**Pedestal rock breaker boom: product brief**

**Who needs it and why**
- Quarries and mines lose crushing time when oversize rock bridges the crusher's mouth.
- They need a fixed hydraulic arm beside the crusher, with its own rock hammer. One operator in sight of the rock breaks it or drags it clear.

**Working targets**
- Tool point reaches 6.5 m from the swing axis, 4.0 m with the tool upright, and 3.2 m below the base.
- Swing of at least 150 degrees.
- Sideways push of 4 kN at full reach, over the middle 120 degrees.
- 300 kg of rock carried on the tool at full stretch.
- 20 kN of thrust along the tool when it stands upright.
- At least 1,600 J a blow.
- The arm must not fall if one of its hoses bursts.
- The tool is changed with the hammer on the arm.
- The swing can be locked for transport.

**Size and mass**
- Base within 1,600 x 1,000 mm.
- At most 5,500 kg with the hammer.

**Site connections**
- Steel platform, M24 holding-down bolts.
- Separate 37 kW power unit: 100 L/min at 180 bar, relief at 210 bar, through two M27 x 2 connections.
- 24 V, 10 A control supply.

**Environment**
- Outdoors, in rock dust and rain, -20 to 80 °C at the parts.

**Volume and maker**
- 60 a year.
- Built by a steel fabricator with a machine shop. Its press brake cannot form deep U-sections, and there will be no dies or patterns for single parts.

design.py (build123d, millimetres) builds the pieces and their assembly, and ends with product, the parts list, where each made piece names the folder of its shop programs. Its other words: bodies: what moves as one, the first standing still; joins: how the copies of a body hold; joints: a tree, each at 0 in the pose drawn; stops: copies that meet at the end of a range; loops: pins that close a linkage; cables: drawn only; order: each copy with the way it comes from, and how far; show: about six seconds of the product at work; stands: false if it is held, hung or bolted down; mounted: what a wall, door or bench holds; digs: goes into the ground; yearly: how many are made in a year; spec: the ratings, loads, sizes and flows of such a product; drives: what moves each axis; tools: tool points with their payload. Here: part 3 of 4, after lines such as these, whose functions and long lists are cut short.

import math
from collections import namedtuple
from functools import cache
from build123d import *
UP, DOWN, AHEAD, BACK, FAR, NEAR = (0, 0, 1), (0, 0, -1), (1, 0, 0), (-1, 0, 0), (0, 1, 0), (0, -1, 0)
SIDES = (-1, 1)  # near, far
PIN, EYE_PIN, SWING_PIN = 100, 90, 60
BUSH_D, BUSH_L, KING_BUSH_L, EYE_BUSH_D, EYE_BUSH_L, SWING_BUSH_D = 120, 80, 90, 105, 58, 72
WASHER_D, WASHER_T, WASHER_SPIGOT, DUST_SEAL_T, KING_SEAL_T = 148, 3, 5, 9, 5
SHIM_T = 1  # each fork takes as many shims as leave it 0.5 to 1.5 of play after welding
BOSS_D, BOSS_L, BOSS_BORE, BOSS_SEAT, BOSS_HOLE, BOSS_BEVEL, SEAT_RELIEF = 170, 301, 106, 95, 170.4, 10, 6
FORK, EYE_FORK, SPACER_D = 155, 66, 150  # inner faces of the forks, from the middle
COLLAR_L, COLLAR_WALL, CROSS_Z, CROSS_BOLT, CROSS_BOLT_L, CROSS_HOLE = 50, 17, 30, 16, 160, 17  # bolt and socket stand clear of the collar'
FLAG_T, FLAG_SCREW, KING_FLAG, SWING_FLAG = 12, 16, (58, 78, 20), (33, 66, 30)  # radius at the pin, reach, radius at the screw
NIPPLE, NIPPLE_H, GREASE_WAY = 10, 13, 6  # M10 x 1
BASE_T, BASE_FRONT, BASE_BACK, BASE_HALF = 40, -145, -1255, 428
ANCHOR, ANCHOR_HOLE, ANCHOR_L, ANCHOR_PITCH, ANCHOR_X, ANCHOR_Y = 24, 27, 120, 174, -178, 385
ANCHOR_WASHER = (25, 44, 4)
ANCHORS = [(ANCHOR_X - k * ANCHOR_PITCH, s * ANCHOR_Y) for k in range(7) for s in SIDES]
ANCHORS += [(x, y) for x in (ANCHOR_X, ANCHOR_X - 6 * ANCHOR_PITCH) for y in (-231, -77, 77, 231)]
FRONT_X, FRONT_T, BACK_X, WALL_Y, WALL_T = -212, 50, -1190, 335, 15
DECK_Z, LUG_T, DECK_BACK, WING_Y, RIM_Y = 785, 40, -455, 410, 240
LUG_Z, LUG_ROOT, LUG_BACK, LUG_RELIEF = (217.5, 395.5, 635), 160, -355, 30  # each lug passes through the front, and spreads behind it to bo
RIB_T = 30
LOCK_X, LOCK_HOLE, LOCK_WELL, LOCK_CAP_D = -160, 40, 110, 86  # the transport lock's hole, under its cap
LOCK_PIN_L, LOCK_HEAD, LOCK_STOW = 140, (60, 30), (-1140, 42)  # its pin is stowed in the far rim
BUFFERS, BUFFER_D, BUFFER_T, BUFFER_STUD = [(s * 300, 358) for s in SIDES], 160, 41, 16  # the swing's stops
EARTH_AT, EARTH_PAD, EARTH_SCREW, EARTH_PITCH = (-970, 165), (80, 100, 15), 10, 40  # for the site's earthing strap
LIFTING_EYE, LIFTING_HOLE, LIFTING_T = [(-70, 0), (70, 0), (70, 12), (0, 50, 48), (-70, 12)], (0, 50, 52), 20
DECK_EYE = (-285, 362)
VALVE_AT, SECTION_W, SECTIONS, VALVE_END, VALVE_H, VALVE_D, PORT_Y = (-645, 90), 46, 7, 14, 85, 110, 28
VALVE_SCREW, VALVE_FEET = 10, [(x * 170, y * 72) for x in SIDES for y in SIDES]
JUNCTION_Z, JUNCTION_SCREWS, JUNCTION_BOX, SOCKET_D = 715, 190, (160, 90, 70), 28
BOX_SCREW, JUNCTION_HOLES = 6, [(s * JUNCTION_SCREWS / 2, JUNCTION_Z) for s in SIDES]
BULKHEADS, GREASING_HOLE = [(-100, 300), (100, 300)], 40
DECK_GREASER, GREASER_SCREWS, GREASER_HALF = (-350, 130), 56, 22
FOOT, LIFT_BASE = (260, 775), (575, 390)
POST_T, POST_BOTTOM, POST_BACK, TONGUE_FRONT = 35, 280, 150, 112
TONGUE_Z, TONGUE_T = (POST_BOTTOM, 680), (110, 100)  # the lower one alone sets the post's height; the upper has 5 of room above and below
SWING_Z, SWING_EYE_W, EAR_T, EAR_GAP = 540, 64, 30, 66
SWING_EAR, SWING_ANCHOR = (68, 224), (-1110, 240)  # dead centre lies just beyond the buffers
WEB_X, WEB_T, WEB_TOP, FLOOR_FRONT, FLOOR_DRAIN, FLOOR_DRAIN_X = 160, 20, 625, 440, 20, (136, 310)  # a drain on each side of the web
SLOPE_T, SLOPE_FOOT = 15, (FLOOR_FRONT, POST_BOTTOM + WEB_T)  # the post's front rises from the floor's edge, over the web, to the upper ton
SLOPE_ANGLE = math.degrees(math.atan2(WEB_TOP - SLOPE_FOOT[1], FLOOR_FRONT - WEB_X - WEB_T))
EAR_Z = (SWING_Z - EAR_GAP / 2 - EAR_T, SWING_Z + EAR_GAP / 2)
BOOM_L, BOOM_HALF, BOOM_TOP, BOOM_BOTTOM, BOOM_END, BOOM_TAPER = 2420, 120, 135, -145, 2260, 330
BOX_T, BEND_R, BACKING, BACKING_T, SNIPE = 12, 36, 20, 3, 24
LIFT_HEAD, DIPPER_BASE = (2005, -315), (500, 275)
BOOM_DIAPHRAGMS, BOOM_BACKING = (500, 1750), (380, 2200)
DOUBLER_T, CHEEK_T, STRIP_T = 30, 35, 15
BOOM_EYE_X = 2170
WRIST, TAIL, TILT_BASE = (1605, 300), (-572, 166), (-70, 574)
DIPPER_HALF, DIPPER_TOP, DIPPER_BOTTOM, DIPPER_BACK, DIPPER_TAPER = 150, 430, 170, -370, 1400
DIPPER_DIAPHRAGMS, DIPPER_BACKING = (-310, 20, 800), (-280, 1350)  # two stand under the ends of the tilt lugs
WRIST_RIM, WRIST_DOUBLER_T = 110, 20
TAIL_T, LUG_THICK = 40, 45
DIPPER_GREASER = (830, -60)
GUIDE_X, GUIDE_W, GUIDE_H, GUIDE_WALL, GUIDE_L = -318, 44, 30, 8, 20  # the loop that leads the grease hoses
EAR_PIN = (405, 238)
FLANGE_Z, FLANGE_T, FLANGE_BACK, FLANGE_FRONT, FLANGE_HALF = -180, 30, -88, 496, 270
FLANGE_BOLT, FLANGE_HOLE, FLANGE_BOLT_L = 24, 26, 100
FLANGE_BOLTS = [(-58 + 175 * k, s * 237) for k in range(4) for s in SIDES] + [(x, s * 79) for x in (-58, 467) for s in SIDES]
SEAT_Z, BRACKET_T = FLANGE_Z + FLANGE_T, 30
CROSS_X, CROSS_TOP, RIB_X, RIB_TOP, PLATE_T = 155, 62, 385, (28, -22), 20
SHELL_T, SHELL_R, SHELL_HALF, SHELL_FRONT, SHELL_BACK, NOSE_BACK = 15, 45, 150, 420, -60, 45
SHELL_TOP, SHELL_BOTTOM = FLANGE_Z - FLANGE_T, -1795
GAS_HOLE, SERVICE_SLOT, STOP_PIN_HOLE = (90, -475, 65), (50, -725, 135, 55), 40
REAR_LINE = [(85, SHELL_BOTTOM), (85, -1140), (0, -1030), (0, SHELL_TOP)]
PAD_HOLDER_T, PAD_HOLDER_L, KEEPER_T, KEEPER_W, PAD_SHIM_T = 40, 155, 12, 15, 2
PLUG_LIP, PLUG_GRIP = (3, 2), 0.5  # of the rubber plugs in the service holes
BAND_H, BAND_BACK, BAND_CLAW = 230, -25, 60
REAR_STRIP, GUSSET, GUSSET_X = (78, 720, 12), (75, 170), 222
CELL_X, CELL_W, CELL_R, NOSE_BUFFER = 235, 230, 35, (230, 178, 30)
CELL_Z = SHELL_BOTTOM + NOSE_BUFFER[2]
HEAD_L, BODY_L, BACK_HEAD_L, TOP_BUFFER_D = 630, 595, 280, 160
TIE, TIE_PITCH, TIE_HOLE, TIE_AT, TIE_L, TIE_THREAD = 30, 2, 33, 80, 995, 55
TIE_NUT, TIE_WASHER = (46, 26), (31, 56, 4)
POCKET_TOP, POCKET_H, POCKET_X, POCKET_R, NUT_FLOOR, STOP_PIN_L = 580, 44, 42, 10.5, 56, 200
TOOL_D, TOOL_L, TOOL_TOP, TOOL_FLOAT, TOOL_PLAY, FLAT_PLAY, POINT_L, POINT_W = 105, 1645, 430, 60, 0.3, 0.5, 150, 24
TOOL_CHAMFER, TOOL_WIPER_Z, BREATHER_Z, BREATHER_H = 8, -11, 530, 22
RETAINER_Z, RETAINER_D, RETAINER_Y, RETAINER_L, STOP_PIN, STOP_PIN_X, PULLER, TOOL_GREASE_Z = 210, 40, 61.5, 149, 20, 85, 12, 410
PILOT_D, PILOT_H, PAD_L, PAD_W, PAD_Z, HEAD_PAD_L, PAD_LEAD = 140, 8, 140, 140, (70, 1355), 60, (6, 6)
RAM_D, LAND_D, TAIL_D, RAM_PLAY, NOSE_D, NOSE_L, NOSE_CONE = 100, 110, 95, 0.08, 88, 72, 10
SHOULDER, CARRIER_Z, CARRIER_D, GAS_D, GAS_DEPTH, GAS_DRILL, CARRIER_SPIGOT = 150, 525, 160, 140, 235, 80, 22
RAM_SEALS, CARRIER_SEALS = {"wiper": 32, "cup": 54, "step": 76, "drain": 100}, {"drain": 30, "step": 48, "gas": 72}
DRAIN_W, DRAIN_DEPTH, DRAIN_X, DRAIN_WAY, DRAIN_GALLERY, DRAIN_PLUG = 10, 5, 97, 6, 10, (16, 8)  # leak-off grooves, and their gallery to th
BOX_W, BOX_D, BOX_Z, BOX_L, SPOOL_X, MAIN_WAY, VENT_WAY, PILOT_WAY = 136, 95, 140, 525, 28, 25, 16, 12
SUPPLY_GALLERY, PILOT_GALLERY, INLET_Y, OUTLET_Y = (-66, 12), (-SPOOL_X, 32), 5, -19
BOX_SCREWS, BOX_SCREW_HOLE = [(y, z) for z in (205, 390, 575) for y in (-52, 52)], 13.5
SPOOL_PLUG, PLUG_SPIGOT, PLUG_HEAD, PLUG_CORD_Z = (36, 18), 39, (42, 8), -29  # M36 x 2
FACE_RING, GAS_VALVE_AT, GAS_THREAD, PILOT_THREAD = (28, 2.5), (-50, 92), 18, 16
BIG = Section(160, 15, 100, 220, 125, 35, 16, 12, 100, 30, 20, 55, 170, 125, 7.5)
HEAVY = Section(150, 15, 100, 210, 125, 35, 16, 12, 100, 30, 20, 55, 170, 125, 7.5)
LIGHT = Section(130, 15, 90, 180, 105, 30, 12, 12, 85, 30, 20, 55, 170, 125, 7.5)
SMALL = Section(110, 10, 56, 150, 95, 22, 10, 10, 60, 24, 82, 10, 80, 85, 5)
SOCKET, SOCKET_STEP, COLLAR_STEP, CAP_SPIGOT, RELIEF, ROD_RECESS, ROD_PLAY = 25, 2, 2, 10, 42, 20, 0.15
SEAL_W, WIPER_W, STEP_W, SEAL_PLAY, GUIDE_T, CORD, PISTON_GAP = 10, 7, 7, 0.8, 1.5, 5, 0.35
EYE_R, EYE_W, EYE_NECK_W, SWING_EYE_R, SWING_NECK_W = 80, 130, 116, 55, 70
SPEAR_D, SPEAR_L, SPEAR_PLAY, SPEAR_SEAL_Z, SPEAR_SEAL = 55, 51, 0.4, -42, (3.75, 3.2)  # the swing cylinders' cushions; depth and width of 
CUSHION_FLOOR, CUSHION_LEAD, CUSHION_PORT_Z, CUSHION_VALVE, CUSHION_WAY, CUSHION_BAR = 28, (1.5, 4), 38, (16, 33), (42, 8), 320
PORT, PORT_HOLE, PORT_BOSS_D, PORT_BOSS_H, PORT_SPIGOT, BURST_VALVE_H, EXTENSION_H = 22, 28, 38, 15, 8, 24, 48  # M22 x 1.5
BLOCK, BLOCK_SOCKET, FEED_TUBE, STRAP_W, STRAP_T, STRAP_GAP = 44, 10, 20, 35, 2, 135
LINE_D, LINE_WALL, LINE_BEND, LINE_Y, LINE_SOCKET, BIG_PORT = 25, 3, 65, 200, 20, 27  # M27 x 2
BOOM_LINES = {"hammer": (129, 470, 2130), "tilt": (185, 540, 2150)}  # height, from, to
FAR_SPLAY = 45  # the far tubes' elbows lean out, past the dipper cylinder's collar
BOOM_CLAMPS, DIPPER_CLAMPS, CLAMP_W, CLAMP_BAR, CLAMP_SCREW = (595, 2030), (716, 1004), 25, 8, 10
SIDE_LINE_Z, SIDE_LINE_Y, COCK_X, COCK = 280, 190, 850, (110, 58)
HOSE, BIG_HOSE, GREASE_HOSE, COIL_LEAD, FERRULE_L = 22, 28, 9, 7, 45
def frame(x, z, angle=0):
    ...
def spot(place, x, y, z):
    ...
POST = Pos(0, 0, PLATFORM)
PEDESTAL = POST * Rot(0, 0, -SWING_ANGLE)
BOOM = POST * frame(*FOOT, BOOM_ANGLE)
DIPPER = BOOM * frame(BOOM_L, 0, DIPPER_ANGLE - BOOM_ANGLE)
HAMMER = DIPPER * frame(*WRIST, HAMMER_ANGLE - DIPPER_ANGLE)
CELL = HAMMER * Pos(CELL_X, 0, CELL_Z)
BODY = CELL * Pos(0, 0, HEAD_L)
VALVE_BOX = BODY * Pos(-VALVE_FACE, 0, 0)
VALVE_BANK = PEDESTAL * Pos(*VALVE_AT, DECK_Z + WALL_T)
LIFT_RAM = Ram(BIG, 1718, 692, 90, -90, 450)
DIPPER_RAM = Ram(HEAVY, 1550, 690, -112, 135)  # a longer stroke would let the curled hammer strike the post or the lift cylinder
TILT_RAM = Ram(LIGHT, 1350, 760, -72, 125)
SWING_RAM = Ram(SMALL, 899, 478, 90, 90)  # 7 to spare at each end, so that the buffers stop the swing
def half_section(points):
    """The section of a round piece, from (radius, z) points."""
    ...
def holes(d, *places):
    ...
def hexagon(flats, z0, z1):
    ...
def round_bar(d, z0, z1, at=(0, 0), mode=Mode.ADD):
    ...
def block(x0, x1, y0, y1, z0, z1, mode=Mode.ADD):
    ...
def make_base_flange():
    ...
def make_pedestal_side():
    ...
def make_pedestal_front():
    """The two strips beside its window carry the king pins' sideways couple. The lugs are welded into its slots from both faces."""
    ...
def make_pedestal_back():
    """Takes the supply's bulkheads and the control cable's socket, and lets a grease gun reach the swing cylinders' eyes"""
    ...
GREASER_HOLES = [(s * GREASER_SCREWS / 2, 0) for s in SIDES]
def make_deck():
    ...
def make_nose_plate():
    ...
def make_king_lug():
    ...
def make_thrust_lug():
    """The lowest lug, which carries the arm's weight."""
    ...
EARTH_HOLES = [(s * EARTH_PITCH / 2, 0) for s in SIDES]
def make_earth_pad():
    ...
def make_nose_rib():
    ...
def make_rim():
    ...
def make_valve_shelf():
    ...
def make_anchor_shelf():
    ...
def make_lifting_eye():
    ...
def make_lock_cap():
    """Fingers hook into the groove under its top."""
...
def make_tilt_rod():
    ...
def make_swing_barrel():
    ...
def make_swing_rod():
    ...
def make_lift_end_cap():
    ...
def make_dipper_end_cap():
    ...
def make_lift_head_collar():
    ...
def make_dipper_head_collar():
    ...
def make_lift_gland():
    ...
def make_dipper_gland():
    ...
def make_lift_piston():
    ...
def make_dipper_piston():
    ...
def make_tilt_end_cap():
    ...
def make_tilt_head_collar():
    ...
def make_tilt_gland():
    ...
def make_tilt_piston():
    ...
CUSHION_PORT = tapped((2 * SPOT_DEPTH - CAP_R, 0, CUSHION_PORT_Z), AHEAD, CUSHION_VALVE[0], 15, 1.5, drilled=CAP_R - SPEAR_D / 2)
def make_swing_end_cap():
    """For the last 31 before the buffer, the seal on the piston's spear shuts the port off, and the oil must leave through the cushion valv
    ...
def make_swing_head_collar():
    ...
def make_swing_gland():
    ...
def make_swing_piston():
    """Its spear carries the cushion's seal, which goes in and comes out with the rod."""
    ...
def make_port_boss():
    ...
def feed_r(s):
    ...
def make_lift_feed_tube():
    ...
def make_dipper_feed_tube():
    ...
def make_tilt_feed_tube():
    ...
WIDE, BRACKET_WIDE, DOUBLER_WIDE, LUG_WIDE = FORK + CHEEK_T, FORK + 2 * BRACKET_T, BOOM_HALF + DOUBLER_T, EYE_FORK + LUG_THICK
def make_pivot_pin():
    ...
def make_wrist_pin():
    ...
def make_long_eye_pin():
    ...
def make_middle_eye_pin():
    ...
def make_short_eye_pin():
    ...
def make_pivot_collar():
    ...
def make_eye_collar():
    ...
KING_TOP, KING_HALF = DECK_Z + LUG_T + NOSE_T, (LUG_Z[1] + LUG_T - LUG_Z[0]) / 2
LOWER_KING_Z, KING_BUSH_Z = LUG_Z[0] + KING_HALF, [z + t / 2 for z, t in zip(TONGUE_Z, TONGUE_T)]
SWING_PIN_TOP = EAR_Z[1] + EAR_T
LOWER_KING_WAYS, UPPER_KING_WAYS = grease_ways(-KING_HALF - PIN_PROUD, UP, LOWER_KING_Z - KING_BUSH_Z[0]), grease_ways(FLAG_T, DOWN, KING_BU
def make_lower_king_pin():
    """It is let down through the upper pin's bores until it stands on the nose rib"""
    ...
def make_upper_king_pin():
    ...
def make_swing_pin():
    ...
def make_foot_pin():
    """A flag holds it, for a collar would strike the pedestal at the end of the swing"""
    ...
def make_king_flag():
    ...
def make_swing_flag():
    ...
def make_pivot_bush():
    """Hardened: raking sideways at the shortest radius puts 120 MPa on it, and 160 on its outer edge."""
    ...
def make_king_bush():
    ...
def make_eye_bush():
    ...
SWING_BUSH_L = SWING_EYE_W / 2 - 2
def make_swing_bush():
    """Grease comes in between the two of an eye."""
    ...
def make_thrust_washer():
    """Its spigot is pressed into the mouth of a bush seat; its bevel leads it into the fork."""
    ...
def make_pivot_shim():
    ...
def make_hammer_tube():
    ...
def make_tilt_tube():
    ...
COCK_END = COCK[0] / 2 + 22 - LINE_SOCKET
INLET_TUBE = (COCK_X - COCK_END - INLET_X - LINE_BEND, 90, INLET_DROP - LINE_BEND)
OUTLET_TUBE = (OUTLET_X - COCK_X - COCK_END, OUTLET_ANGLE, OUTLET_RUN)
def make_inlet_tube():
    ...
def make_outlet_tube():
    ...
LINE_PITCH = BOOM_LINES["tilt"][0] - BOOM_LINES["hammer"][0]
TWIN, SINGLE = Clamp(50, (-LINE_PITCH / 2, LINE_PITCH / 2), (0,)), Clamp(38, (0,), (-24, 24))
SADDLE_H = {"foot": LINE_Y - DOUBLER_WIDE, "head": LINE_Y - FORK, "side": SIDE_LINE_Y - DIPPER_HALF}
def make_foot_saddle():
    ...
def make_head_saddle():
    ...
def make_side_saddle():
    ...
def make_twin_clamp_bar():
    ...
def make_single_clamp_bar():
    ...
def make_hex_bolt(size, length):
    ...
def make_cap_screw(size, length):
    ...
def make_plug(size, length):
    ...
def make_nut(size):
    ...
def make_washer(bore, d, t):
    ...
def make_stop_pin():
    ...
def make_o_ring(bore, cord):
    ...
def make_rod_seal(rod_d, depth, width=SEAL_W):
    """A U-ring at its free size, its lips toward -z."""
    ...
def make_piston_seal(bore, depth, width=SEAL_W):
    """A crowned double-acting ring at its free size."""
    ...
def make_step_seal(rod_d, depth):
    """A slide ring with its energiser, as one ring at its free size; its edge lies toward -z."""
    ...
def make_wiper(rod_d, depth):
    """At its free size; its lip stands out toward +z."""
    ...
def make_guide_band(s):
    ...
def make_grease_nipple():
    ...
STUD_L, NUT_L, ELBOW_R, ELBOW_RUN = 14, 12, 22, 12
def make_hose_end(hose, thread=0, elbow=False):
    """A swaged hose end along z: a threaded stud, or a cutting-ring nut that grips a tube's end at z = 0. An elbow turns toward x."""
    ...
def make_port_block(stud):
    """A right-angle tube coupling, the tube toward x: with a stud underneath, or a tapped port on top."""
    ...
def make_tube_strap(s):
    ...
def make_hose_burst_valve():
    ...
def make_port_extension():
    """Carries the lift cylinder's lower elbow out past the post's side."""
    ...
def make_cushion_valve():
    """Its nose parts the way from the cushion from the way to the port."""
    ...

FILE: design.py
@cache
def make_service_plug(length, width):
    with BuildPart() as part:
        for more, z in ((PLUG_GRIP, -SHELL_T), PLUG_LIP):
            with BuildSketch():
                if length > width:
                    SlotOverall(length + 2 * more, width + 2 * more)
                else:
                    Circle(width / 2 + more)
            extrude(amount=z)
    return part.part


@cache
def make_shut_off_valve():
    length, side = COCK
    with BuildPart() as part:
        Box(side, side, length)
        chamfer(part.edges().filter_by(Axis.Z), 4)
        hexagon(LINE_D + 11, -length / 2 - 22, length / 2 + 22)
        with BuildSketch(Plane.YZ):
            Circle(11)
        extrude(amount=side / 2 + 8)
        block(0, side / 2 + 18, -7, 7, -7, 7)
        with BuildSketch(Plane.XZ), Locations(*[(18, s * 26) for s in SIDES]):
            Circle(4.5)
        extrude(amount=side, both=True, mode=Mode.SUBTRACT)
        for s in SIDES:
            round_bar(LINE_D, *sorted((s * COCK_END, s * length)), mode=Mode.SUBTRACT)
        Hole(LINE_D / 2 - LINE_WALL)
    return part.part


VALVE_PORTS = {(job, side): ((k - (SECTIONS - 1) / 2) * SECTION_W, s * PORT_Y, VALVE_H)
               for k, job in enumerate(("hammer", "tilt", "dipper", "supply", "lift", "swing", "relief")) for side, s in (("near", -1), ("far", 1))}
SPOOLS = ("hammer", "tilt", "dipper", "lift", "swing")
COIL_Z, COIL_L, COIL_PLUG_L = (28, 72), 60, 25
JUNCTION_GLANDS, JUNCTION_GLAND_H = [(26 * (k - 2), 0) for k in range(len(SPOOLS))], 22


def port_size(job):
    return BIG_PORT if job in ("hammer", "supply") else PORT


@cache
def make_valve_bank():
    half = SECTIONS * SECTION_W / 2 + VALVE_END
    with BuildPart() as part:
        block(-half, half, 4 - VALVE_D / 2, VALVE_D / 2 - 4, 0, VALVE_H - 4)
        for (job, side), (x, y, z) in VALVE_PORTS.items():
            if side == "near":
                block(x - SECTION_W / 2 + 1, x + SECTION_W / 2 - 1, -VALVE_D / 2, VALVE_D / 2, 0, VALVE_H)
            if job in SPOOLS and side == "far":
                block(x - 20, x + 20, VALVE_D / 2, VALVE_D / 2 + COIL_L, *COIL_Z)
                block(x - 14, x + 14, VALVE_D / 2 + COIL_L, VALVE_D / 2 + COIL_L + COIL_PLUG_L, COIL_Z[0] + 8, COIL_Z[1] - 8)
            if job in SPOOLS and side == "near":
                block(x - 16, x + 16, -VALVE_D / 2 - 50, -VALVE_D / 2, 28, 66)
                round_bar(10, 66, 150, (x, -VALVE_D / 2 - 36))
                with Locations((x, -VALVE_D / 2 - 36, 158)):
                    Sphere(13)
        for x, y in VALVE_FEET:
            block(x - 16, x + 16, min(0, y - 14), max(0, y + 14), 0, 14)
        holes(11, *VALVE_FEET)
        for (job, _), (x, y, z) in VALVE_PORTS.items():
            round_bar(port_size(job), z - STUD_L - 4, z, (x, y), Mode.SUBTRACT)
    return part.part


@cache
def make_junction_box():
    w, h, d = JUNCTION_BOX
    with BuildPart() as part:
        block(-w / 2, w / 2, -h / 2, h / 2, 0, d)
        fillet(part.edges().filter_by(Axis.Z), 8)
        block(-JUNCTION_SCREWS / 2 - 10, JUNCTION_SCREWS / 2 + 10, -15, 15, 0, 5)
        round_bar(SOCKET_D, -WALL_T - 20, 0)
        for at in JUNCTION_GLANDS:
            round_bar(21, d, d + JUNCTION_GLAND_H, at)
        holes(6.6, *[(s * JUNCTION_SCREWS / 2, 0) for s in SIDES])
    return part.part


@cache
def make_grease_distributor():
    with BuildPart() as part:
        block(-20, 20, -GREASER_HALF, GREASER_HALF, 0, 28)
        block(-GREASER_SCREWS / 2 - 8, GREASER_SCREWS / 2 + 8, -12, 12, 0, 6)
        round_bar(7, 28, 28 + NIPPLE_H)
        holes(6.6, *GREASER_HOLES)
    return part.part


@cache
def make_bulkhead():
    with BuildPart() as part:
        add(make_hose_end(BIG_HOSE, BIG_PORT))
        round_bar(BIG_PORT, -WALL_T - 22, 0)
    return part.part


@cache
def make_swing_buffer():
    with BuildPart() as part:
        revolve(half_section([(0, -20), (BUFFER_STUD / 2, -20), (BUFFER_STUD / 2, 0), (BUFFER_D / 2, 0), (BUFFER_D / 2, 6), (BUFFER_D / 2 - 10, BUFFER_T), (0, BUFFER_T)]), Axis.Z)
    return part.part


@cache
def make_accumulator():
    with BuildPart() as part:
        round_bar(96, 22, 120)
        fillet(part.edges().filter_by(GeomType.CIRCLE), 34)
        round_bar(BIG_PORT, -STUD_L, 0)
        hexagon(32, 0, 24)
    return part.part


@cache
def make_breather():
    with BuildPart() as part:
        round_bar(BIG_PORT, -STUD_L, 0)
        hexagon(32, 0, BREATHER_H / 2)
        round_bar(32, BREATHER_H / 2, BREATHER_H)
        Hole(10)
    return part.part


@cache
def make_gas_valve():
    with BuildPart() as part:
        round_bar(GAS_THREAD, -STUD_L, 0)
        hexagon(24, 0, 10)
        round_bar(16, 10, 22)
    return part.part


# ---- Places; of each pair the near one comes first

def upright(link, y):
    """A plate that stands along the link, its far face at y."""
    return link * Pos(0, y, 0) * Rot(90, 0, 0)


def sides(link, inner, t):
    return [upright(link, -inner), upright(link, inner + t)]


def athwart(link, x, y=0, z=0):
    """A plate across the link, its rear face at x."""
    return link * Pos(x, y, z) * Plane.YZ.location


def across(link, at, y, way=1):
    """A round piece on a pivot, running from y toward the far side, or toward the near one."""
    return link * Pos(at[0], y, at[1]) * Rot(-90 * way, 0, 0)


def outward(link, at, y):
    return [across(link, at, s * y, s) for s in SIDES]


def corners(link, x, middle, size):
    return [athwart(link, x, a * size[0] / 2, middle + b * size[1] / 2) * Rot(0, 0, 90 * k) for k, (a, b) in enumerate(((-1, -1), (1, -1), (1, 1), (-1, 1)))]


def facing(link, at, way, x_way=None):
    return link * Plane(at, x_dir=x_way, z_dir=way).location


class Actuator:
    """A cylinder between two pins, and the places of its pieces."""

    def __init__(self, name, ram, base, end, axis):
        s, way = ram.section, (end - base).normalized()
        self.name, self.ram, self.s, self.length, self.axis = name, ram, s, (end - base).length, axis
        self.base = Plane(base, x_dir=Vector(axis).cross(way), z_dir=way).location
        self.end = self.base * Pos(0, 0, self.length)
        r, w, bush_l = (SWING_EYE_R, SWING_EYE_W, SWING_BUSH_L) if s is SMALL else (EYE_R, EYE_W, EYE_BUSH_L)
        self.eyes = [facing(self.base, (0, -w / 2, 0), FAR, UP), facing(self.end, (0, -w / 2, 0), FAR, DOWN)]
        self.bushes = [at * Pos(0, 0, z) for at in self.eyes for z in (0, w - bush_l)]
        self.nipples = [facing(at, (-r, 0, w / 2), BACK) for at in self.eyes]
        self.cap = self.base * Rot(0, 0, ram.port_clock) * Pos(0, 0, s.base_neck)
        self.barrel = self.base * Rot(0, 0, ram.port_clock) * Pos(0, 0, barrel_z(s))
        self.head = self.base * Rot(0, 0, ram.tube_clock)
        self.collar, self.gland = self.head * Pos(0, 0, collar_z(ram)), self.head * Pos(0, 0, gland_z(ram))
        self.screws = [self.gland * Pos(0, 0, spigot_l(s) + s.flange) * at for at in screw_circle(s)]
        self.cord, self.rod_seal, self.wiper = (self.gland * Pos(0, 0, z) for z in gland_seats(s))
        self.rod = self.end * Pos(0, 0, -s.rod_neck - rod_l(ram))
        self.piston = self.rod * Pos(0, 0, ROD_RECESS - s.piston)
        self.rod_cord = self.piston * Pos(0, 0, s.piston - ROD_CORD)
        self.bolt = facing(self.piston, (0, 0, s.bolt + 1), DOWN)
        first, second, _, seal = piston_seats(s)
        self.bands, self.piston_seal = [self.piston * Pos(0, 0, z) for z in (first, second)], self.piston * Pos(0, 0, seal)
        self.ports = [facing(self.barrel, (s.bore / 2 + s.wall, 0, CUSHION_PORT_Z - s.cap if s is SMALL else BASE_PORT_Z), AHEAD, DOWN), facing(self.collar, (s.collar_d / 2, 0, HEAD_PORT_Z), AHEAD, DOWN)]
        self.head_block = self.ports[1] * Pos(0, 0, PORT_BOSS_H)
        self.end_block = facing(self.head, (feed_r(s) - BLOCK / 2, 0, ram.feed_end), AHEAD, UP)
        self.feed = self.head * Pos(feed_r(s), 0, ram.feed_end + BLOCK / 2 - BLOCK_SOCKET)
        self.straps = [self.head * Pos(0, 0, z) for z in (ram.feed_end + STRAP_GAP, collar_z(ram) - STRAP_W - 15)]
        turns = {"lift": (-90, -90), "dipper": (0, 180), "tilt": (0, 180)}.get(name, (180, 0))
        self.valves = [self.ports[0] * Pos(0, 0, PORT_BOSS_H), self.head_block if s is SMALL else self.end_block * Pos(0, 0, BLOCK)]
        heights = (0, 0) if s is SMALL else (BURST_VALVE_H + EXTENSION_H * (name == "lift"), BURST_VALVE_H)
        self.elbows = [at * Pos(0, 0, h) * Rot(0, 0, turn) for at, h, turn in zip(self.valves, heights, turns)]

def on(link, at):
    return spot(link, at[0], 0, at[1])


LIFT = Actuator("lift", LIFT_RAM, on(POST, LIFT_BASE), on(BOOM, LIFT_HEAD), FAR)
CROWD = Actuator("dipper", DIPPER_RAM, on(BOOM, DIPPER_BASE), on(DIPPER, TAIL), FAR)
TILT = Actuator("tilt", TILT_RAM, on(DIPPER, TILT_BASE), on(HAMMER, EAR_PIN), FAR)
SWINGS = [Actuator(f"{name} swing", SWING_RAM, spot(PEDESTAL, SWING_ANCHOR[0], s * SWING_ANCHOR[1], SWING_Z), spot(POST, SWING_EAR[0], s * SWING_EAR[1], SWING_Z), UP)
          for name, s in zip(("near", "far"), SIDES)]
ARM = [LIFT, CROWD, TILT]
ACTUATORS = ARM + SWINGS

# Pivots: link of the fork, place on it, outer face of the fork, and how the cross bolt is turned
PIVOTS = [(BOOM, (BOOM_L, 0), WIDE, 90), (HAMMER, (0, 0), BRACKET_WIDE, 0)]
EYE_PIVOTS = [(POST, LIFT_BASE, WIDE, 0), (BOOM, LIFT_HEAD, WIDE, 0), (DIPPER, TAIL, WIDE, 0), (BOOM, DIPPER_BASE, DOUBLER_WIDE, 0), (DIPPER, TILT_BASE, LUG_WIDE, 0), (HAMMER, EAR_PIN, LUG_WIDE, 0)]
PINS = [across(link, at, 0) * Rot(0, 0, turn) for link, at, _, turn in PIVOTS + EYE_PIVOTS]
LOWER_KING = PEDESTAL * Pos(0, 0, LOWER_KING_Z) * Rot(180, 0, 90)
COLLARS = [at * Pos(0, 0, pivot[2]) for at, pivot in zip(PINS, PIVOTS + EYE_PIVOTS)] + [LOWER_KING * Pos(0, 0, KING_HALF)]
COLLAR_R = [PIN / 2 + COLLAR_WALL] * len(PIVOTS) + [EYE_PIN / 2 + COLLAR_WALL] * len(EYE_PIVOTS) + [PIN / 2 + COLLAR_WALL]
CROSS_BOLTS, CROSS_NUTS = ([facing(at, (s * r, 0, CROSS_Z), (s, 0, 0), FAR) for at, r in zip(COLLARS, COLLAR_R)] for s in (1, -1))
BOSSES = [across(BOOM, (0, 0), -BOSS_L / 2) * Rot(0, 0, 180), across(DIPPER, (0, 0), -BOSS_L / 2), across(DIPPER, WRIST, -BOSS_L / 2)]
DUST_SEAL_Z = BOSS_SEAT - BUSH_L - (BOSS_L + DUST_SEAL_T - SEAL_PLAY) / 2
KING_SEAL_Z = -(KING_BUSH_L + KING_SEAL_T - SEAL_PLAY) / 2
BOSS_NIPPLES = [facing(at, BOSS_NIPPLE.at, AHEAD) for at in BOSSES]
BOSS_ENDS = [at * Pos(0, 0, BOSS_L / 2) * Rot(turn, 0, 0) * Pos(0, 0, BOSS_L / 2) for at in BOSSES for turn in (180, 0)]
TONGUE_ENDS = [POST * Pos(0, 0, KING_BUSH_Z[0]) * Rot(turn, 0, 0) * Pos(0, 0, TONGUE_T[0] / 2) for turn in (180, 0)]
UPPER_KING = PEDESTAL * Pos(0, 0, KING_TOP) * Rot(0, 0, 180)
FOOT_PIN = facing(POST, (FOOT[0], WIDE, FOOT[1]), FAR, DOWN)
EARTH = upright(PEDESTAL * Pos(EARTH_AT[0], 0, EARTH_AT[1]), -WALL_Y)
KING_NIPPLES = [facing(LOWER_KING, LOWER_KING_WAYS[0].at, DOWN), facing(UPPER_KING, UPPER_KING_WAYS[0].at, UP)]
SWING_PINS = [PEDESTAL * Pos(SWING_ANCHOR[0], s * SWING_ANCHOR[1], SWING_PIN_TOP) * Rot(0, 0, -90 * s) for s in SIDES] + [POST * Pos(SWING_EAR[0], s * SWING_EAR[1], SWING_PIN_TOP) for s in SIDES]
JUNCTION = athwart(PEDESTAL, BACK_X + WALL_T, 0, JUNCTION_Z)
BULKHEAD_PLACES = [athwart(PEDESTAL, BACK_X + WALL_T, y, z) for y, z in BULKHEADS]
GREASERS = [PEDESTAL * Pos(*DECK_GREASER, DECK_Z + LUG_T), DIPPER * Pos(*DIPPER_GREASER, DIPPER_TOP)]
VALVE_ENDS = {key: VALVE_BANK * Pos(at) * Rot(0, 0, (90 if key[1] == "far" else -90) * (key[0] == "supply")) for key, at in VALVE_PORTS.items()}
BIG_ENDS, SUPPLY_ENDS = ([key for key in VALVE_ENDS if key[0] == job] for job in ("hammer", "supply"))
SMALL_ENDS = [key for key in VALVE_ENDS if port_size(key[0]) == PORT]
HAMMER_ENDS = [facing(VALVE_BOX, h.at, BACK) for h in HOSE_PORTS]
LINE_STARTS = {name: [facing(BOOM, (x0, s * LINE_Y, z), BACK, UP) * Rot(0, 0, FAR_SPLAY * (s > 0)) for s in SIDES] for name, (z, x0, x1) in BOOM_LINES.items()}
LINE_ENDS = {name: [facing(BOOM, (x1, s * LINE_Y, z), AHEAD, UP) for s in SIDES] for name, (z, x0, x1) in BOOM_LINES.items()}
INLETS = [facing(DIPPER, (COCK_X - COCK_END, s * SIDE_LINE_Y, SIDE_LINE_Z), NEAR, BACK) for s in SIDES]
OUTLETS = [facing(DIPPER, (COCK_X + COCK_END, s * SIDE_LINE_Y, SIDE_LINE_Z), FAR, AHEAD) for s in SIDES]


def tube_end(first, angle, second):
    return Pos(first, LINE_BEND) * Rot(0, 0, angle) * Pos(second, -LINE_BEND) * Rot(0, 90, 0)


INLET_ENDS, OUTLET_ENDS = [at * tube_end(*INLET_TUBE) for at in INLETS], [at * tube_end(*OUTLET_TUBE) for at in OUTLETS]
CLAMP_Z = BOOM_LINES["hammer"][0] + LINE_PITCH / 2
SADDLES = {kind: [facing(link, (x + s * CLAMP_W / 2, s * y, z), (-s, 0, 0), UP) for x in xs for s in SIDES] for kind, link, xs, y, z in (
    ("foot", BOOM, BOOM_CLAMPS[:1], DOUBLER_WIDE, CLAMP_Z), ("head", BOOM, BOOM_CLAMPS[1:], FORK, CLAMP_Z), ("side", DIPPER, DIPPER_CLAMPS, DIPPER_HALF, SIDE_LINE_Z))}
BARS = [at * Pos(0, SADDLE_H[kind] + LINE_D / 2, CLAMP_W / 2) * Rot(-90, 0, 0) for kind, places in SADDLES.items() for at in places]
CLAMP_SCREWS = [at * Pos(x, 0, CLAMP_BAR) for k, at in enumerate(BARS) for x in (TWIN if k < 4 else SINGLE).screws]
TURNED_BOLT = 1  # the flange bolt under the wrist's collar goes in from below
FLANGE_FIXINGS = [HAMMER * Pos(x, y, FLANGE_Z) * Rot(180 * (k == TURNED_BOLT), 0, 0) for k, (x, y) in enumerate(FLANGE_BOLTS)]
CARRIER = BODY * Pos(0, 0, CARRIER_Z)
CELL_TOP = HEAD_L + BODY_L + BACK_HEAD_L
TIE_Z = POCKET_TOP - TIE_NUT[1] - 6


def pad_place(turn, t, z):
    """On the wall behind a pad, with y toward the power cell."""
    return CELL * Rot(0, 0, turn) * Pos(0, -CELL_W / 2 - t, z)


PADS = [*[pad_place(turn, SIDE_PAD_T, z) for z in PAD_Z for turn in (0, 180)], *[pad_place(90, FRONT_PAD_T, z) for z in PAD_Z], pad_place(-90, REAR_PAD_T, PAD_Z[0])]
HEAD_PAD = pad_place(-90, REAR_PAD_T, FLANGE_Z - CELL_Z - PAD_HOLDER_L + KEEPER_W + HEAD_PAD_L / 2)
SERVICE_PLUGS = [[facing(HAMMER, (x, s * SHELL_HALF, z), (0, s, 0), UP) for s in SIDES] for x, z, *_ in (GAS_HOLE, SERVICE_SLOT)]


if __name__ == "__main__":
    assembly = Compound(children=[
        PEDESTAL * make_base_flange(),  # Base flange-1
        *[at * make_pedestal_side() for at in sides(PEDESTAL, WALL_Y - WALL_T, WALL_T)],  # Pedestal side
        athwart(PEDESTAL, FRONT_X - FRONT_T) * make_pedestal_front(),  # Pedestal front-1
        athwart(PEDESTAL, BACK_X) * make_pedestal_back(),  # Pedestal back-1
        PEDESTAL * Pos(0, 0, DECK_Z) * make_deck(),  # Deck-1
        PEDESTAL * Pos(0, 0, DECK_Z + LUG_T) * make_nose_plate(),  # Nose plate-1
        *[PEDESTAL * Pos(0, 0, z) * make_king_lug() for z in LUG_Z[1:]],  # King lug
        PEDESTAL * Pos(0, 0, LUG_Z[0]) * make_thrust_lug(),  # Thrust lug-1
        EARTH * make_earth_pad(),  # Earth pad-1
        *[EARTH * Pos(x, y, EARTH_PAD[2]) * make_hex_bolt(EARTH_SCREW, 12) for x, y in EARTH_HOLES],  # Earth screw
        upright(PEDESTAL, RIB_T / 2) * make_nose_rib(),  # Nose rib-1
        *[PEDESTAL * Pos(0, y, DECK_Z) * make_rim() for y in (-WALL_Y, RIM_Y)],  # Rim
        PEDESTAL * Pos(0, 0, DECK_Z) * make_valve_shelf(),  # Valve shelf-1
        *[PEDESTAL * Pos(0, 0, z) * make_anchor_shelf() for z in EAR_Z],  # Anchor shelf
        *[upright(PEDESTAL * Pos(DECK_EYE[0], 0, DECK_Z + LUG_T), s * DECK_EYE[1] + LIFTING_T / 2) * make_lifting_eye() for s in SIDES],  # Lifting eye
        upright(BOOM * Pos(BOOM_EYE_X, 0, BOOM_TOP), LIFTING_T / 2) * make_lifting_eye(),  # Lifting eye-3
        PEDESTAL * Pos(LOCK_X, 0, DECK_Z + LUG_T) * make_lock_cap(),  # Lock cap-1
        PEDESTAL * Pos(LOCK_STOW[0], RIM_Y + LOCK_STOW[1], DECK_Z + WALL_T) * make_lock_pin(),  # Lock pin-1
        *[PEDESTAL * Pos(x, y, BASE_T) * make_washer(*ANCHOR_WASHER) for x, y in ANCHORS],  # Anchor washer
        *[PEDESTAL * Pos(x, y, BASE_T + ANCHOR_WASHER[2]) * make_hex_bolt(ANCHOR, ANCHOR_L) for x, y in ANCHORS],  # Anchor bolt
        *[athwart(PEDESTAL, FRONT_X, y, z) * make_swing_buffer() for y, z in BUFFERS],  # Swing buffer
        VALVE_BANK * make_valve_bank(),  # Valve bank-1
        *[VALVE_BANK * Pos(x, y, 14) * make_hex_bolt(VALVE_SCREW, 30) for x, y in VALVE_FEET],  # Valve screw
        *[VALVE_ENDS[key] * make_hose_end(HOSE, PORT) for key in SMALL_ENDS],  # Valve hose end
        *[at * make_hose_end(BIG_HOSE, BIG_PORT) for at in [VALVE_ENDS[key] for key in BIG_ENDS] + HAMMER_ENDS],  # Hammer hose end
        *[VALVE_ENDS[key] * make_hose_end(BIG_HOSE, BIG_PORT, True) for key in SUPPLY_ENDS],  # Supply elbow
        *[at * make_bulkhead() for at in BULKHEAD_PLACES],  # Bulkhead
        JUNCTION * make_junction_box(),  # Junction box-1
        *[JUNCTION * Pos(s * JUNCTION_SCREWS / 2, 0, 5) * make_cap_screw(BOX_SCREW, 16) for s in SIDES],  # Box screw
        *[at * make_grease_distributor() for at in GREASERS],  # Grease distributor
        *[at * Pos(x, y, 6) * make_cap_screw(BOX_SCREW, 16) for at in GREASERS for x, y in GREASER_HOLES],  # Box screw
        *[at * make_post_side() for at in sides(POST, FORK, POST_T)],  # Post side
        POST * Pos(0, 0, TONGUE_Z[0]) * make_lower_tongue(),  # Lower tongue-1
        POST * Pos(0, 0, TONGUE_Z[1]) * make_upper_tongue(),  # Upper tongue-1
        *[POST * Pos(0, 0, z) * make_swing_ear_plate() for z in EAR_Z],  # Swing ear plate
        athwart(POST, WEB_X) * make_post_web(),  # Post web-1
        POST * Pos(0, 0, POST_BOTTOM) * make_post_floor(),  # Post floor-1
        POST * frame(*SLOPE_FOOT, -SLOPE_ANGLE) * make_post_front(),  # Post front-1
        *[at * make_post_spacer() for at in outward(POST, LIFT_BASE, EYE_FORK)],  # Post spacer
        *[at * make_boom_side() for at in sides(BOOM, BOOM_HALF - BOX_T, BOX_T)],  # Boom side
        upright(BOOM, BOOM_HALF - BOX_T) * make_boom_top(),  # Boom top-1
        upright(BOOM, BOOM_HALF - BOX_T) * make_boom_bottom(),  # Boom bottom-1
        *[athwart(BOOM, x, 0, (BOOM_TOP + BOOM_BOTTOM) / 2) * make_boom_diaphragm() for x in BOOM_DIAPHRAGMS],  # Boom diaphragm
        athwart(BOOM, BOOM_END - 2 * BOX_T, 0, (BOOM_TOP + BOOM_BOTTOM) / 2) * make_boom_end(),  # Boom end-1
        *[at * make_boom_backing() for at in corners(BOOM, BOOM_BACKING[0], (BOOM_TOP + BOOM_BOTTOM) / 2, BOOM_INSIDE)],  # Boom backing
        *[at * make_pivot_boss() for at in BOSSES],  # Pivot boss
        *[at * make_foot_doubler() for at in sides(BOOM, BOOM_HALF, DOUBLER_T)],  # Foot doubler
        *[at * make_inner_cheek() for at in sides(BOOM, BOOM_HALF, CHEEK_T)],  # Inner cheek
        *[at * make_outer_cheek() for at in sides(BOOM, FORK, CHEEK_T)],  # Outer cheek
        *[at * make_cheek_strip() for at in sides(BOOM, FORK, STRIP_T)],  # Cheek strip
        *[at * make_boom_spacer() for at in outward(BOOM, DIPPER_BASE, EYE_FORK) + outward(BOOM, LIFT_HEAD, EYE_FORK)],  # Boom spacer
        *[at * make_dipper_side() for at in sides(DIPPER, DIPPER_HALF - BOX_T, BOX_T)],  # Dipper side
        upright(DIPPER, DIPPER_HALF - BOX_T) * make_dipper_top(),  # Dipper top-1
        upright(DIPPER, DIPPER_HALF - BOX_T) * make_dipper_bottom(),  # Dipper bottom-1
        athwart(DIPPER, WRIST[0] - BOX_T / 2) * make_dipper_end(),  # Dipper end-1
        *[athwart(DIPPER, x, 0, WRIST[1]) * make_dipper_diaphragm() for x in DIPPER_DIAPHRAGMS],  # Dipper diaphragm
        *[at * make_dipper_backing() for at in corners(DIPPER, DIPPER_BACKING[0], WRIST[1], DIPPER_INSIDE)],  # Dipper backing
        *[at * make_wrist_doubler() for at in sides(DIPPER, DIPPER_HALF - BOX_T - WRIST_DOUBLER_T, WRIST_DOUBLER_T)],  # Wrist doubler
        athwart(DIPPER, GUIDE_X, 0, DIPPER_TOP) * make_hose_guide(),  # Hose guide-1
        *[at * make_elbow_lug() for at in sides(DIPPER, DIPPER_HALF - CHEEK_T, CHEEK_T)],  # Elbow lug
        *[at * make_tail_plate() for at in sides(DIPPER, DIPPER_HALF, TAIL_T)],  # Tail plate
        *[at * make_tail_strip() for at in sides(DIPPER, DIPPER_HALF + TAIL_T, STRIP_T)],  # Tail strip
        *[at * make_tail_spacer() for at in outward(DIPPER, TAIL, EYE_FORK)],  # Tail spacer
        *[at * make_tilt_lug() for at in sides(DIPPER, EYE_FORK, LUG_THICK)],  # Tilt lug
        HAMMER * Pos(0, 0, FLANGE_Z) * make_bracket_flange(),  # Bracket flange-1
        *[at * make_bracket_side() for at in sides(HAMMER, FORK, BRACKET_T)],  # Bracket side
        *[at * make_bracket_doubler() for at in sides(HAMMER, FORK + BRACKET_T, BRACKET_T)],  # Bracket doubler
        *[at * make_bracket_ear() for at in sides(HAMMER, EYE_FORK, LUG_THICK)],  # Bracket ear
        athwart(HAMMER, CROSS_X) * make_cross_plate(),  # Cross plate-1
        *[facing(HAMMER, (RIB_X + PLATE_T * (s < 0), s * LUG_WIDE, 0), (s, 0, 0), (0, s, 0)) * make_ear_rib() for s in SIDES],  # Ear rib
        athwart(HAMMER, REAR_LINE[0][0] - PAD_HOLDER_T, 0, FLANGE_Z) * make_pad_holder(),  # Pad holder-1
        HAMMER * make_right_shell(),  # Right shell-1
        HAMMER * make_left_shell(),  # Left shell-1
        HAMMER * Pos(0, 0, SHELL_TOP) * make_housing_flange(),  # Housing flange-1
        HAMMER * Pos(0, 0, SHELL_BOTTOM - FLANGE_T) * make_nose_floor(),  # Nose floor-1
        upright(HAMMER, SHELL_IN) * make_rear_plate(),  # Rear plate-1
        *[HAMMER * Pos(0, 0, SHELL_BOTTOM - FLANGE_T + BAND_H / 2) * Rot(turn, 0, 0) * make_nose_band() for turn in (0, 180)],  # Nose band
        athwart(HAMMER, SHELL_FRONT, 0, SHELL_BOTTOM - FLANGE_T + BAND_H) * make_wear_plate(),  # Wear plate-1
        *[at * make_rear_strip() for at in sides(HAMMER * Pos(SHELL_BACK, 0, SHELL_TOP), SHELL_HALF, REAR_STRIP[2])],  # Rear strip
        *[facing(HAMMER, (GUSSET_X + SHELL_T * (s < 0), s * SHELL_HALF, SHELL_TOP), (s, 0, 0), (0, s, 0)) * make_flange_gusset() for s in SIDES],  # Flange gusset
        *[at * Pos(0, 0, FLANGE_T) * make_hex_bolt(FLANGE_BOLT, FLANGE_BOLT_L) for at in FLANGE_FIXINGS],  # Flange bolt
        *[at * Pos(0, 0, -FLANGE_T) * Rot(180, 0, 0) * make_washer(*ANCHOR_WASHER) for at in FLANGE_FIXINGS],  # Flange washer
        *[at * Pos(0, 0, -FLANGE_T - ANCHOR_WASHER[2]) * Rot(180, 0, 0) * make_nut(FLANGE_BOLT) for at in FLANGE_FIXINGS],  # Flange nut
        *[at * make_service_plug(GAS_HOLE[2], GAS_HOLE[2]) for at in SERVICE_PLUGS[0]],  # Round service plug
        *[at * make_service_plug(*SERVICE_SLOT[2:]) for at in SERVICE_PLUGS[1]],  # Long service plug
        *[at * Rot(-90, 0, 0) * make_pad_keeper() for at in PADS],  # Pad keeper
        *[at * Rot(-90, 0, 0) * make_pad_shim() for at in PADS],  # Pad shim
        HEAD_PAD * Rot(-90, 0, 0) * make_head_keeper(),  # Head keeper-1
        HEAD_PAD * make_head_pad(),  # Head pad-1
        *[at * Pos(0, PAD_SHIM_T, 0) * make_side_pad() for at in PADS[:4]],  # Side pad
        *[at * Pos(0, PAD_SHIM_T, 0) * make_front_pad() for at in PADS[4:6]],  # Front pad
        PADS[6] * Pos(0, PAD_SHIM_T, 0) * make_rear_pad(),  # Rear pad-1
        CELL * Pos(0, 0, -NOSE_BUFFER[2]) * make_nose_buffer(),  # Nose buffer-1
        CELL * Pos(0, 0, CELL_TOP - BUFFER_SQUEEZE) * make_top_buffer(),  # Top buffer-1
        CELL * make_front_head(),  # Front head-1
        BODY * make_hammer_body(),  # Hammer body-1
        BODY * Pos(0, 0, BODY_L) * make_back_head(),  # Back head-1
        CARRIER * make_seal_carrier(),  # Seal carrier-1
        BODY * make_hammer_piston(),  # Hammer piston-1
        CELL * make_lower_bush(),  # Lower bush-1
        CELL * make_upper_bush(),  # Upper bush-1
        CELL * make_tool(),  # Tool-1
        CELL * Pos(0, 0, TOOL_WIPER_Z) * Rot(180, 0, 0) * make_wiper(TOOL_D, HEAVY.seal),  # Tool wiper-1
        facing(CELL, BREATHER_PORT.at, BACK) * make_breather(),  # Breather-1
        *[athwart(CELL, -RETAINER_L / 2, s * RETAINER_Y, RETAINER_Z - 0.25) * make_retainer() for s in SIDES],  # Retainer
        *[across(CELL, (s * STOP_PIN_X, RETAINER_Z), -STOP_PIN_L / 2) * make_stop_pin() for s in SIDES],  # Stop pin
        *[across(CELL, at, -STOP_PIN_L / 2) * make_stop_pin() for at in BUSH_PINS],  # Stop pin
        *[CELL * Pos(x, y, TIE_Z) * make_tie_bolt() for x, y in TIES],  # Tie bolt
        *[CELL * Pos(x, y, z) * make_nut(TIE) for z in (POCKET_TOP - TIE_NUT[1], CELL_TOP + TIE_WASHER[2]) for x, y in TIES],  # Tie nut
        *[CELL * Pos(x, y, CELL_TOP) * make_washer(*TIE_WASHER) for x, y in TIES],  # Tie washer
        BODY * Pos(0, 0, RAM_SEALS["wiper"]) * Rot(180, 0, 0) * make_wiper(RAM_D, HEAVY.seal),  # Piston wiper-1
        BODY * Pos(0, 0, RAM_SEALS["cup"]) * Rot(180, 0, 0) * make_rod_seal(RAM_D, HEAVY.seal),  # Lower piston seal-1
        BODY * Pos(0, 0, RAM_SEALS["step"]) * Rot(180, 0, 0) * make_step_seal(RAM_D, HEAVY.seal),  # Lower step seal-1
        *[facing(BODY, at, -Vector(way)) * make_plug(*DRAIN_PLUG) for at, way, _ in DRAIN_MOUTHS],  # Drain plug
        CARRIER * Pos(0, 0, CARRIER_SEALS["step"]) * make_step_seal(TAIL_D, HEAVY.seal),  # Upper step seal-1
        CARRIER * Pos(0, 0, CARRIER_SEALS["gas"]) * Rot(180, 0, 0) * make_rod_seal(TAIL_D, HEAVY.seal),  # Upper piston seal-1
        *[CARRIER * Pos(0, 0, z) * make_o_ring(CARRIER_D - 2 * CORD_DEPTH, CORD) for z in CARRIER_RINGS],  # Carrier O-ring
        CARRIER * Pos(0, 0, GAS_RING_Z) * make_o_ring(GAS_D - 2 * CORD_DEPTH, CORD),  # Gas O-ring-1
        VALVE_BOX * make_valve_box(),  # Valve box-1
        VALVE_BOX * Pos(-SPOOL_X, 0, 0) * make_valve_spool(),  # Valve spool-1
        *[athwart(VALVE_BOX, FACE_RING[1] / 2 - FACE_RECESS[1], y, z) * make_o_ring(*FACE_RING) for y, z, _ in OIL_PORTS],  # Face O-ring
        *[facing(VALVE_BOX, (-BOX_D, y, z), BACK) * make_cap_screw(12, BOX_D + 15) for y, z in BOX_SCREWS],  # Valve box screw
        VALVE_BOX * Pos(-SPOOL_X, 0, BOX_TOP) * make_spool_plug(),  # Spool plug-1

        VALVE_BOX * Pos(-SPOOL_X, 0, BOX_TOP + PLUG_CORD_Z) * make_o_ring(*FACE_RING),  # Plug O-ring-1
        *[facing(VALVE_BOX, at, -Vector(way)) * make_plug(PILOT_THREAD, 12) for at, way in PILOT_MOUTHS + [(CROSS_MOUTH, NEAR)]],  # Pilot plug
        facing(VALVE_BOX, SUPPLY_MOUTHS[0][0], DOWN) * make_plug(BIG_PORT, STUD_L),  # Supply plug-1
        VALVE_BOX * Pos(*SUPPLY_GALLERY, BOX_TOP) * make_accumulator(),  # Accumulator-1
        facing(BODY * Pos(0, 0, BODY_L), GAS_PORT.at, BACK) * make_gas_valve(),  # Gas valve-1
        LIFT.barrel * make_lift_barrel(),  # Lift barrel-1
        LIFT.rod * make_lift_rod(),  # Lift rod-1
        LIFT.feed * make_lift_feed_tube(),  # Lift feed tube-1
        CROWD.barrel * make_dipper_barrel(),  # Dipper barrel-1
        CROWD.rod * make_dipper_rod(),  # Dipper rod-1
        CROWD.feed * make_dipper_feed_tube(),  # Dipper feed tube-1
        TILT.barrel * make_tilt_barrel(),  # Tilt barrel-1
        TILT.rod * make_tilt_rod(),  # Tilt rod-1
        TILT.feed * make_tilt_feed_tube(),  # Tilt feed tube-1
        *[a.barrel * make_swing_barrel() for a in SWINGS],  # Swing barrel
        *[a.rod * make_swing_rod() for a in SWINGS],  # Swing rod
        LIFT.cap * make_lift_end_cap(),  # Lift end cap-1
        LIFT.collar * make_lift_head_collar(),  # Lift head collar-1
        LIFT.gland * make_lift_gland(),  # Lift gland-1
        LIFT.piston * make_lift_piston(),  # Lift piston-1
        LIFT.bolt * make_cap_screw(BIG.bolt, bolt_l(BIG)),  # Lift piston bolt-1
        *[at * make_cap_screw(BIG.screw, gland_screw_l(BIG)) for at in LIFT.screws],  # Lift gland screw
        LIFT.cord * make_o_ring(collar_bore(BIG) - 2 * CORD_DEPTH, CORD),  # Lift gland O-ring-1
        LIFT.rod_cord * make_o_ring(rod_cord_d(BIG), CORD),  # Lift piston O-ring-1
        LIFT.rod_seal * make_rod_seal(BIG.rod, BIG.seal),  # Lift rod seal-1
        LIFT.wiper * make_wiper(BIG.rod, BIG.seal),  # Lift wiper-1
        LIFT.piston_seal * make_piston_seal(BIG.bore, BIG.seal),  # Lift piston seal-1
        *[at * make_guide_band(BIG) for at in LIFT.bands],  # Lift guide band
        *[at * make_tube_strap(BIG) for at in LIFT.straps],  # Lift tube strap
        CROWD.cap * make_dipper_end_cap(),  # Dipper end cap-1
        CROWD.collar * make_dipper_head_collar(),  # Dipper head collar-1
        CROWD.gland * make_dipper_gland(),  # Dipper gland-1
        CROWD.piston * make_dipper_piston(),  # Dipper piston-1
        CROWD.bolt * make_cap_screw(HEAVY.bolt, bolt_l(HEAVY)),  # Dipper piston bolt-1
        *[at * make_cap_screw(HEAVY.screw, gland_screw_l(HEAVY)) for at in CROWD.screws],  # Dipper gland screw
        CROWD.cord * make_o_ring(collar_bore(HEAVY) - 2 * CORD_DEPTH, CORD),  # Dipper gland O-ring-1
        CROWD.rod_cord * make_o_ring(rod_cord_d(HEAVY), CORD),  # Dipper piston O-ring-1
        CROWD.rod_seal * make_rod_seal(HEAVY.rod, HEAVY.seal),  # Dipper rod seal-1
        CROWD.wiper * make_wiper(HEAVY.rod, HEAVY.seal),  # Dipper wiper-1
        CROWD.piston_seal * make_piston_seal(HEAVY.bore, HEAVY.seal),  # Dipper piston seal-1
        *[at * make_guide_band(HEAVY) for at in CROWD.bands],  # Dipper guide band
        *[at * make_tube_strap(HEAVY) for at in CROWD.straps],  # Dipper tube strap
        TILT.cap * make_tilt_end_cap(),  # Tilt end cap-1
        TILT.collar * make_tilt_head_collar(),  # Tilt head collar-1
        TILT.gland * make_tilt_gland(),  # Tilt gland-1
        TILT.piston * make_tilt_piston(),  # Tilt piston-1
        TILT.bolt * make_cap_screw(LIGHT.bolt, bolt_l(LIGHT)),  # Tilt piston bolt-1
        *[at * make_cap_screw(LIGHT.screw, gland_screw_l(LIGHT)) for at in TILT.screws],  # Tilt gland screw
        TILT.cord * make_o_ring(collar_bore(LIGHT) - 2 * CORD_DEPTH, CORD),  # Tilt gland O-ring-1
        TILT.rod_cord * make_o_ring(rod_cord_d(LIGHT), CORD),  # Tilt piston O-ring-1
        TILT.rod_seal * make_rod_seal(LIGHT.rod, LIGHT.seal),  # Tilt rod seal-1
        TILT.wiper * make_wiper(LIGHT.rod, LIGHT.seal),  # Tilt wiper-1
        TILT.piston_seal * make_piston_seal(LIGHT.bore, LIGHT.seal),  # Tilt piston seal-1
        *[at * make_guide_band(LIGHT) for at in TILT.bands],  # Tilt guide band
        *[at * make_tube_strap(LIGHT) for at in TILT.straps],  # Tilt tube strap
        *[a.cap * make_swing_end_cap() for a in SWINGS],  # Swing end cap
        *[a.collar * make_swing_head_collar() for a in SWINGS],  # Swing head collar
        *[a.gland * make_swing_gland() for a in SWINGS],  # Swing gland
        *[a.piston * make_swing_piston() for a in SWINGS],  # Swing piston
        *[a.bolt * make_cap_screw(SMALL.bolt, bolt_l(SMALL)) for a in SWINGS],  # Swing piston bolt
        *[at * make_cap_screw(SMALL.screw, gland_screw_l(SMALL)) for a in SWINGS for at in a.screws],  # Swing gland screw
        *[a.cord * make_o_ring(collar_bore(SMALL) - 2 * CORD_DEPTH, CORD) for a in SWINGS],  # Swing gland O-ring
        *[a.rod_cord * make_o_ring(rod_cord_d(SMALL), CORD) for a in SWINGS],  # Swing piston O-ring
        *[a.rod_seal * make_rod_seal(SMALL.rod, SMALL.seal) for a in SWINGS],  # Swing rod seal
        *[a.wiper * make_wiper(SMALL.rod, SMALL.seal) for a in SWINGS],  # Swing wiper
        *[a.piston_seal * make_piston_seal(SMALL.bore, SMALL.seal) for a in SWINGS],  # Swing piston seal
        *[at * make_guide_band(SMALL) for a in SWINGS for at in a.bands],  # Swing guide band
        *[a.piston * Pos(0, 0, SPEAR_SEAL_Z) * make_piston_seal(SPEAR_D, *SPEAR_SEAL) for a in SWINGS],  # Cushion seal
        *[facing(a.cap, CUSHION_PORT.at, BACK) * make_cushion_valve() for a in SWINGS],  # Cushion valve
        *[a.eyes[0] * make_base_eye() for a in ARM],  # Base eye
        *[a.eyes[1] * make_rod_eye() for a in ARM],  # Rod eye
        *[a.eyes[0] * make_swing_base_eye() for a in SWINGS],  # Swing base eye
        *[a.eyes[1] * make_swing_eye() for a in SWINGS],  # Swing eye
        *[at * make_eye_bush() for a in ARM for at in a.bushes],  # Eye bush
        *[at * make_swing_bush() for a in SWINGS for at in a.bushes],  # Swing bush
        *[at * make_grease_nipple() for a in ACTUATORS for at in a.nipples],  # Grease nipple
        *[at * make_grease_nipple() for at in BOSS_NIPPLES + KING_NIPPLES + [facing(CELL, TOOL_NIPPLE.at, BACK)]],  # Grease nipple
        *[at * make_port_boss() for a in ACTUATORS for at in a.ports],  # Port boss
        *[at * make_hose_burst_valve() for a in ARM for at in a.valves],  # Hose-burst valve
        LIFT.valves[0] * Pos(0, 0, BURST_VALVE_H) * make_port_extension(),  # Port extension-1
        *[at * make_hose_end(HOSE, PORT, True) for a in ACTUATORS for at in a.elbows],  # Cylinder elbow
        *[a.head_block * make_port_block(True) for a in ARM],  # Head block
        *[a.end_block * make_port_block(False) for a in ARM],  # End block
        FOOT_PIN * make_foot_pin(),  # Foot pin-1
        PINS[0] * make_pivot_pin(),  # Pivot pin-1
        PINS[1] * make_wrist_pin(),  # Wrist pin-1
        *[at * make_long_eye_pin() for at in PINS[2:5]],  # Long eye pin
        PINS[5] * make_middle_eye_pin(),  # Middle eye pin-1
        *[at * make_short_eye_pin() for at in PINS[6:]],  # Short eye pin
        *[at * make_pivot_collar() for at in COLLARS[:2] + COLLARS[8:]],  # Pivot collar
        *[at * make_eye_collar() for at in COLLARS[2:8]],  # Eye collar
        *[at * make_hex_bolt(CROSS_BOLT, CROSS_BOLT_L) for at in CROSS_BOLTS],  # Cross bolt
        *[at * make_nut(CROSS_BOLT) for at in CROSS_NUTS],  # Cross nut
        LOWER_KING * make_lower_king_pin(),  # Lower king pin-1
        UPPER_KING * make_upper_king_pin(),  # Upper king pin-1
        *[at * make_king_flag() for at in (UPPER_KING, FOOT_PIN)],  # King flag
        *[at * make_swing_pin() for at in SWING_PINS],  # Swing pin
        *[at * make_swing_flag() for at in SWING_PINS],  # Swing flag
        *[at * Pos(size[1], 0, FLAG_T) * make_hex_bolt(FLAG_SCREW, 30) for places, size in (([UPPER_KING], KING_FLAG), (SWING_PINS, SWING_FLAG), ([FOOT_PIN], KING_FLAG)) for at in places],  # Flag screw
        *[at * Pos(0, 0, z) * make_pivot_bush() for at in BOSSES for z in (BOSS_SEAT - BUSH_L, BOSS_L - BOSS_SEAT)],  # Pivot bush
        *[POST * Pos(0, 0, z - KING_BUSH_L / 2) * make_king_bush() for z in KING_BUSH_Z],  # King bush
        *[POST * Pos(0, 0, z) * Rot(turn, 0, 0) * Pos(0, 0, KING_SEAL_Z) * make_rod_seal(PIN, (BUSH_D - PIN) / 2, KING_SEAL_T) for z in KING_BUSH_Z for turn in (0, 180)],  # King dust seal
        *[at * Pos(0, 0, BOSS_L / 2) * Rot(turn, 0, 0) * Pos(0, 0, DUST_SEAL_Z) * make_rod_seal(PIN, (BUSH_D - PIN) / 2, DUST_SEAL_T) for at in BOSSES for turn in (0, 180)],  # Dust seal
        *[at * make_thrust_washer() for at in BOSS_ENDS + TONGUE_ENDS],  # Thrust washer
        *[at * Pos(0, 0, WASHER_T) * make_pivot_shim() for at in BOSS_ENDS + [TONGUE_ENDS[1] * Pos(0, 0, k * SHIM_T) for k in (0, 1)]],  # Pivot shim
        *[at * Rot(180, 0, 0) * make_hammer_tube() for at in LINE_STARTS["hammer"]],  # Hammer tube
        *[at * make_hose_end(BIG_HOSE, 0, True) for at in LINE_STARTS["hammer"]],  # Hammer tube elbow
        *[at * make_hose_end(BIG_HOSE) for at in LINE_ENDS["hammer"] + INLET_ENDS + OUTLET_ENDS],  # Hammer tube union
        *[at * Rot(180, 0, 0) * make_tilt_tube() for at in LINE_STARTS["tilt"]],  # Tilt tube
        *[at * make_hose_end(HOSE, 0, True) for at in LINE_STARTS["tilt"]],  # Tilt tube elbow
        *[at * make_hose_end(HOSE) for at in LINE_ENDS["tilt"]],  # Tilt tube union
        *[at * make_inlet_tube() for at in INLETS],  # Inlet tube
        *[at * make_outlet_tube() for at in OUTLETS],  # Outlet tube
        *[facing(DIPPER, (COCK_X, s * SIDE_LINE_Y, SIDE_LINE_Z), AHEAD, UP) * make_shut_off_valve() for s in SIDES],  # Shut-off valve
        *[at * make_foot_saddle() for at in SADDLES["foot"]],  # Foot saddle
        *[at * make_head_saddle() for at in SADDLES["head"]],  # Head saddle
        *[at * make_side_saddle() for at in SADDLES["side"]],  # Side saddle
        *[at * make_twin_clamp_bar() for at in BARS[:4]],  # Twin clamp bar
        *[at * make_single_clamp_bar() for at in BARS[4:]],  # Single clamp bar
        *[at * make_hex_bolt(CLAMP_SCREW, 35) for at in CLAMP_SCREWS],  # Clamp screw
    ])


# ---- Pieces

S355, CRMO, C45, CASE_STEEL, IRON, BRONZE = "structural steel S355", "alloy steel 42CrMo4", "steel C45", "case-hardening steel 16MnCr5", "ductile iron", "phosphor bronze"
RED, BLACK, ZINC, DARK = "#e02a2e paint", "black paint", "zinc steel", "blackened steel"


def made(material, finish, names):
    return {name: {"folder": name.lower().replace(" ", "_"), "material": material, "finish": finish} for name in names.split(", ")}


def bought(name, finish=ZINC, material="steel", **more):
    return {"bought": name, "finish": finish, "material": material, **more}


def thread(male, d, pitch, start, end):
    return {"male": male, "d": d, "pitch": pitch, "from": list(start), "to": list(end)}


def stud(d, pitch, length=STUD_L):
    return [thread(True, d, pitch, (0, 0, 0), (0, 0, -length))]
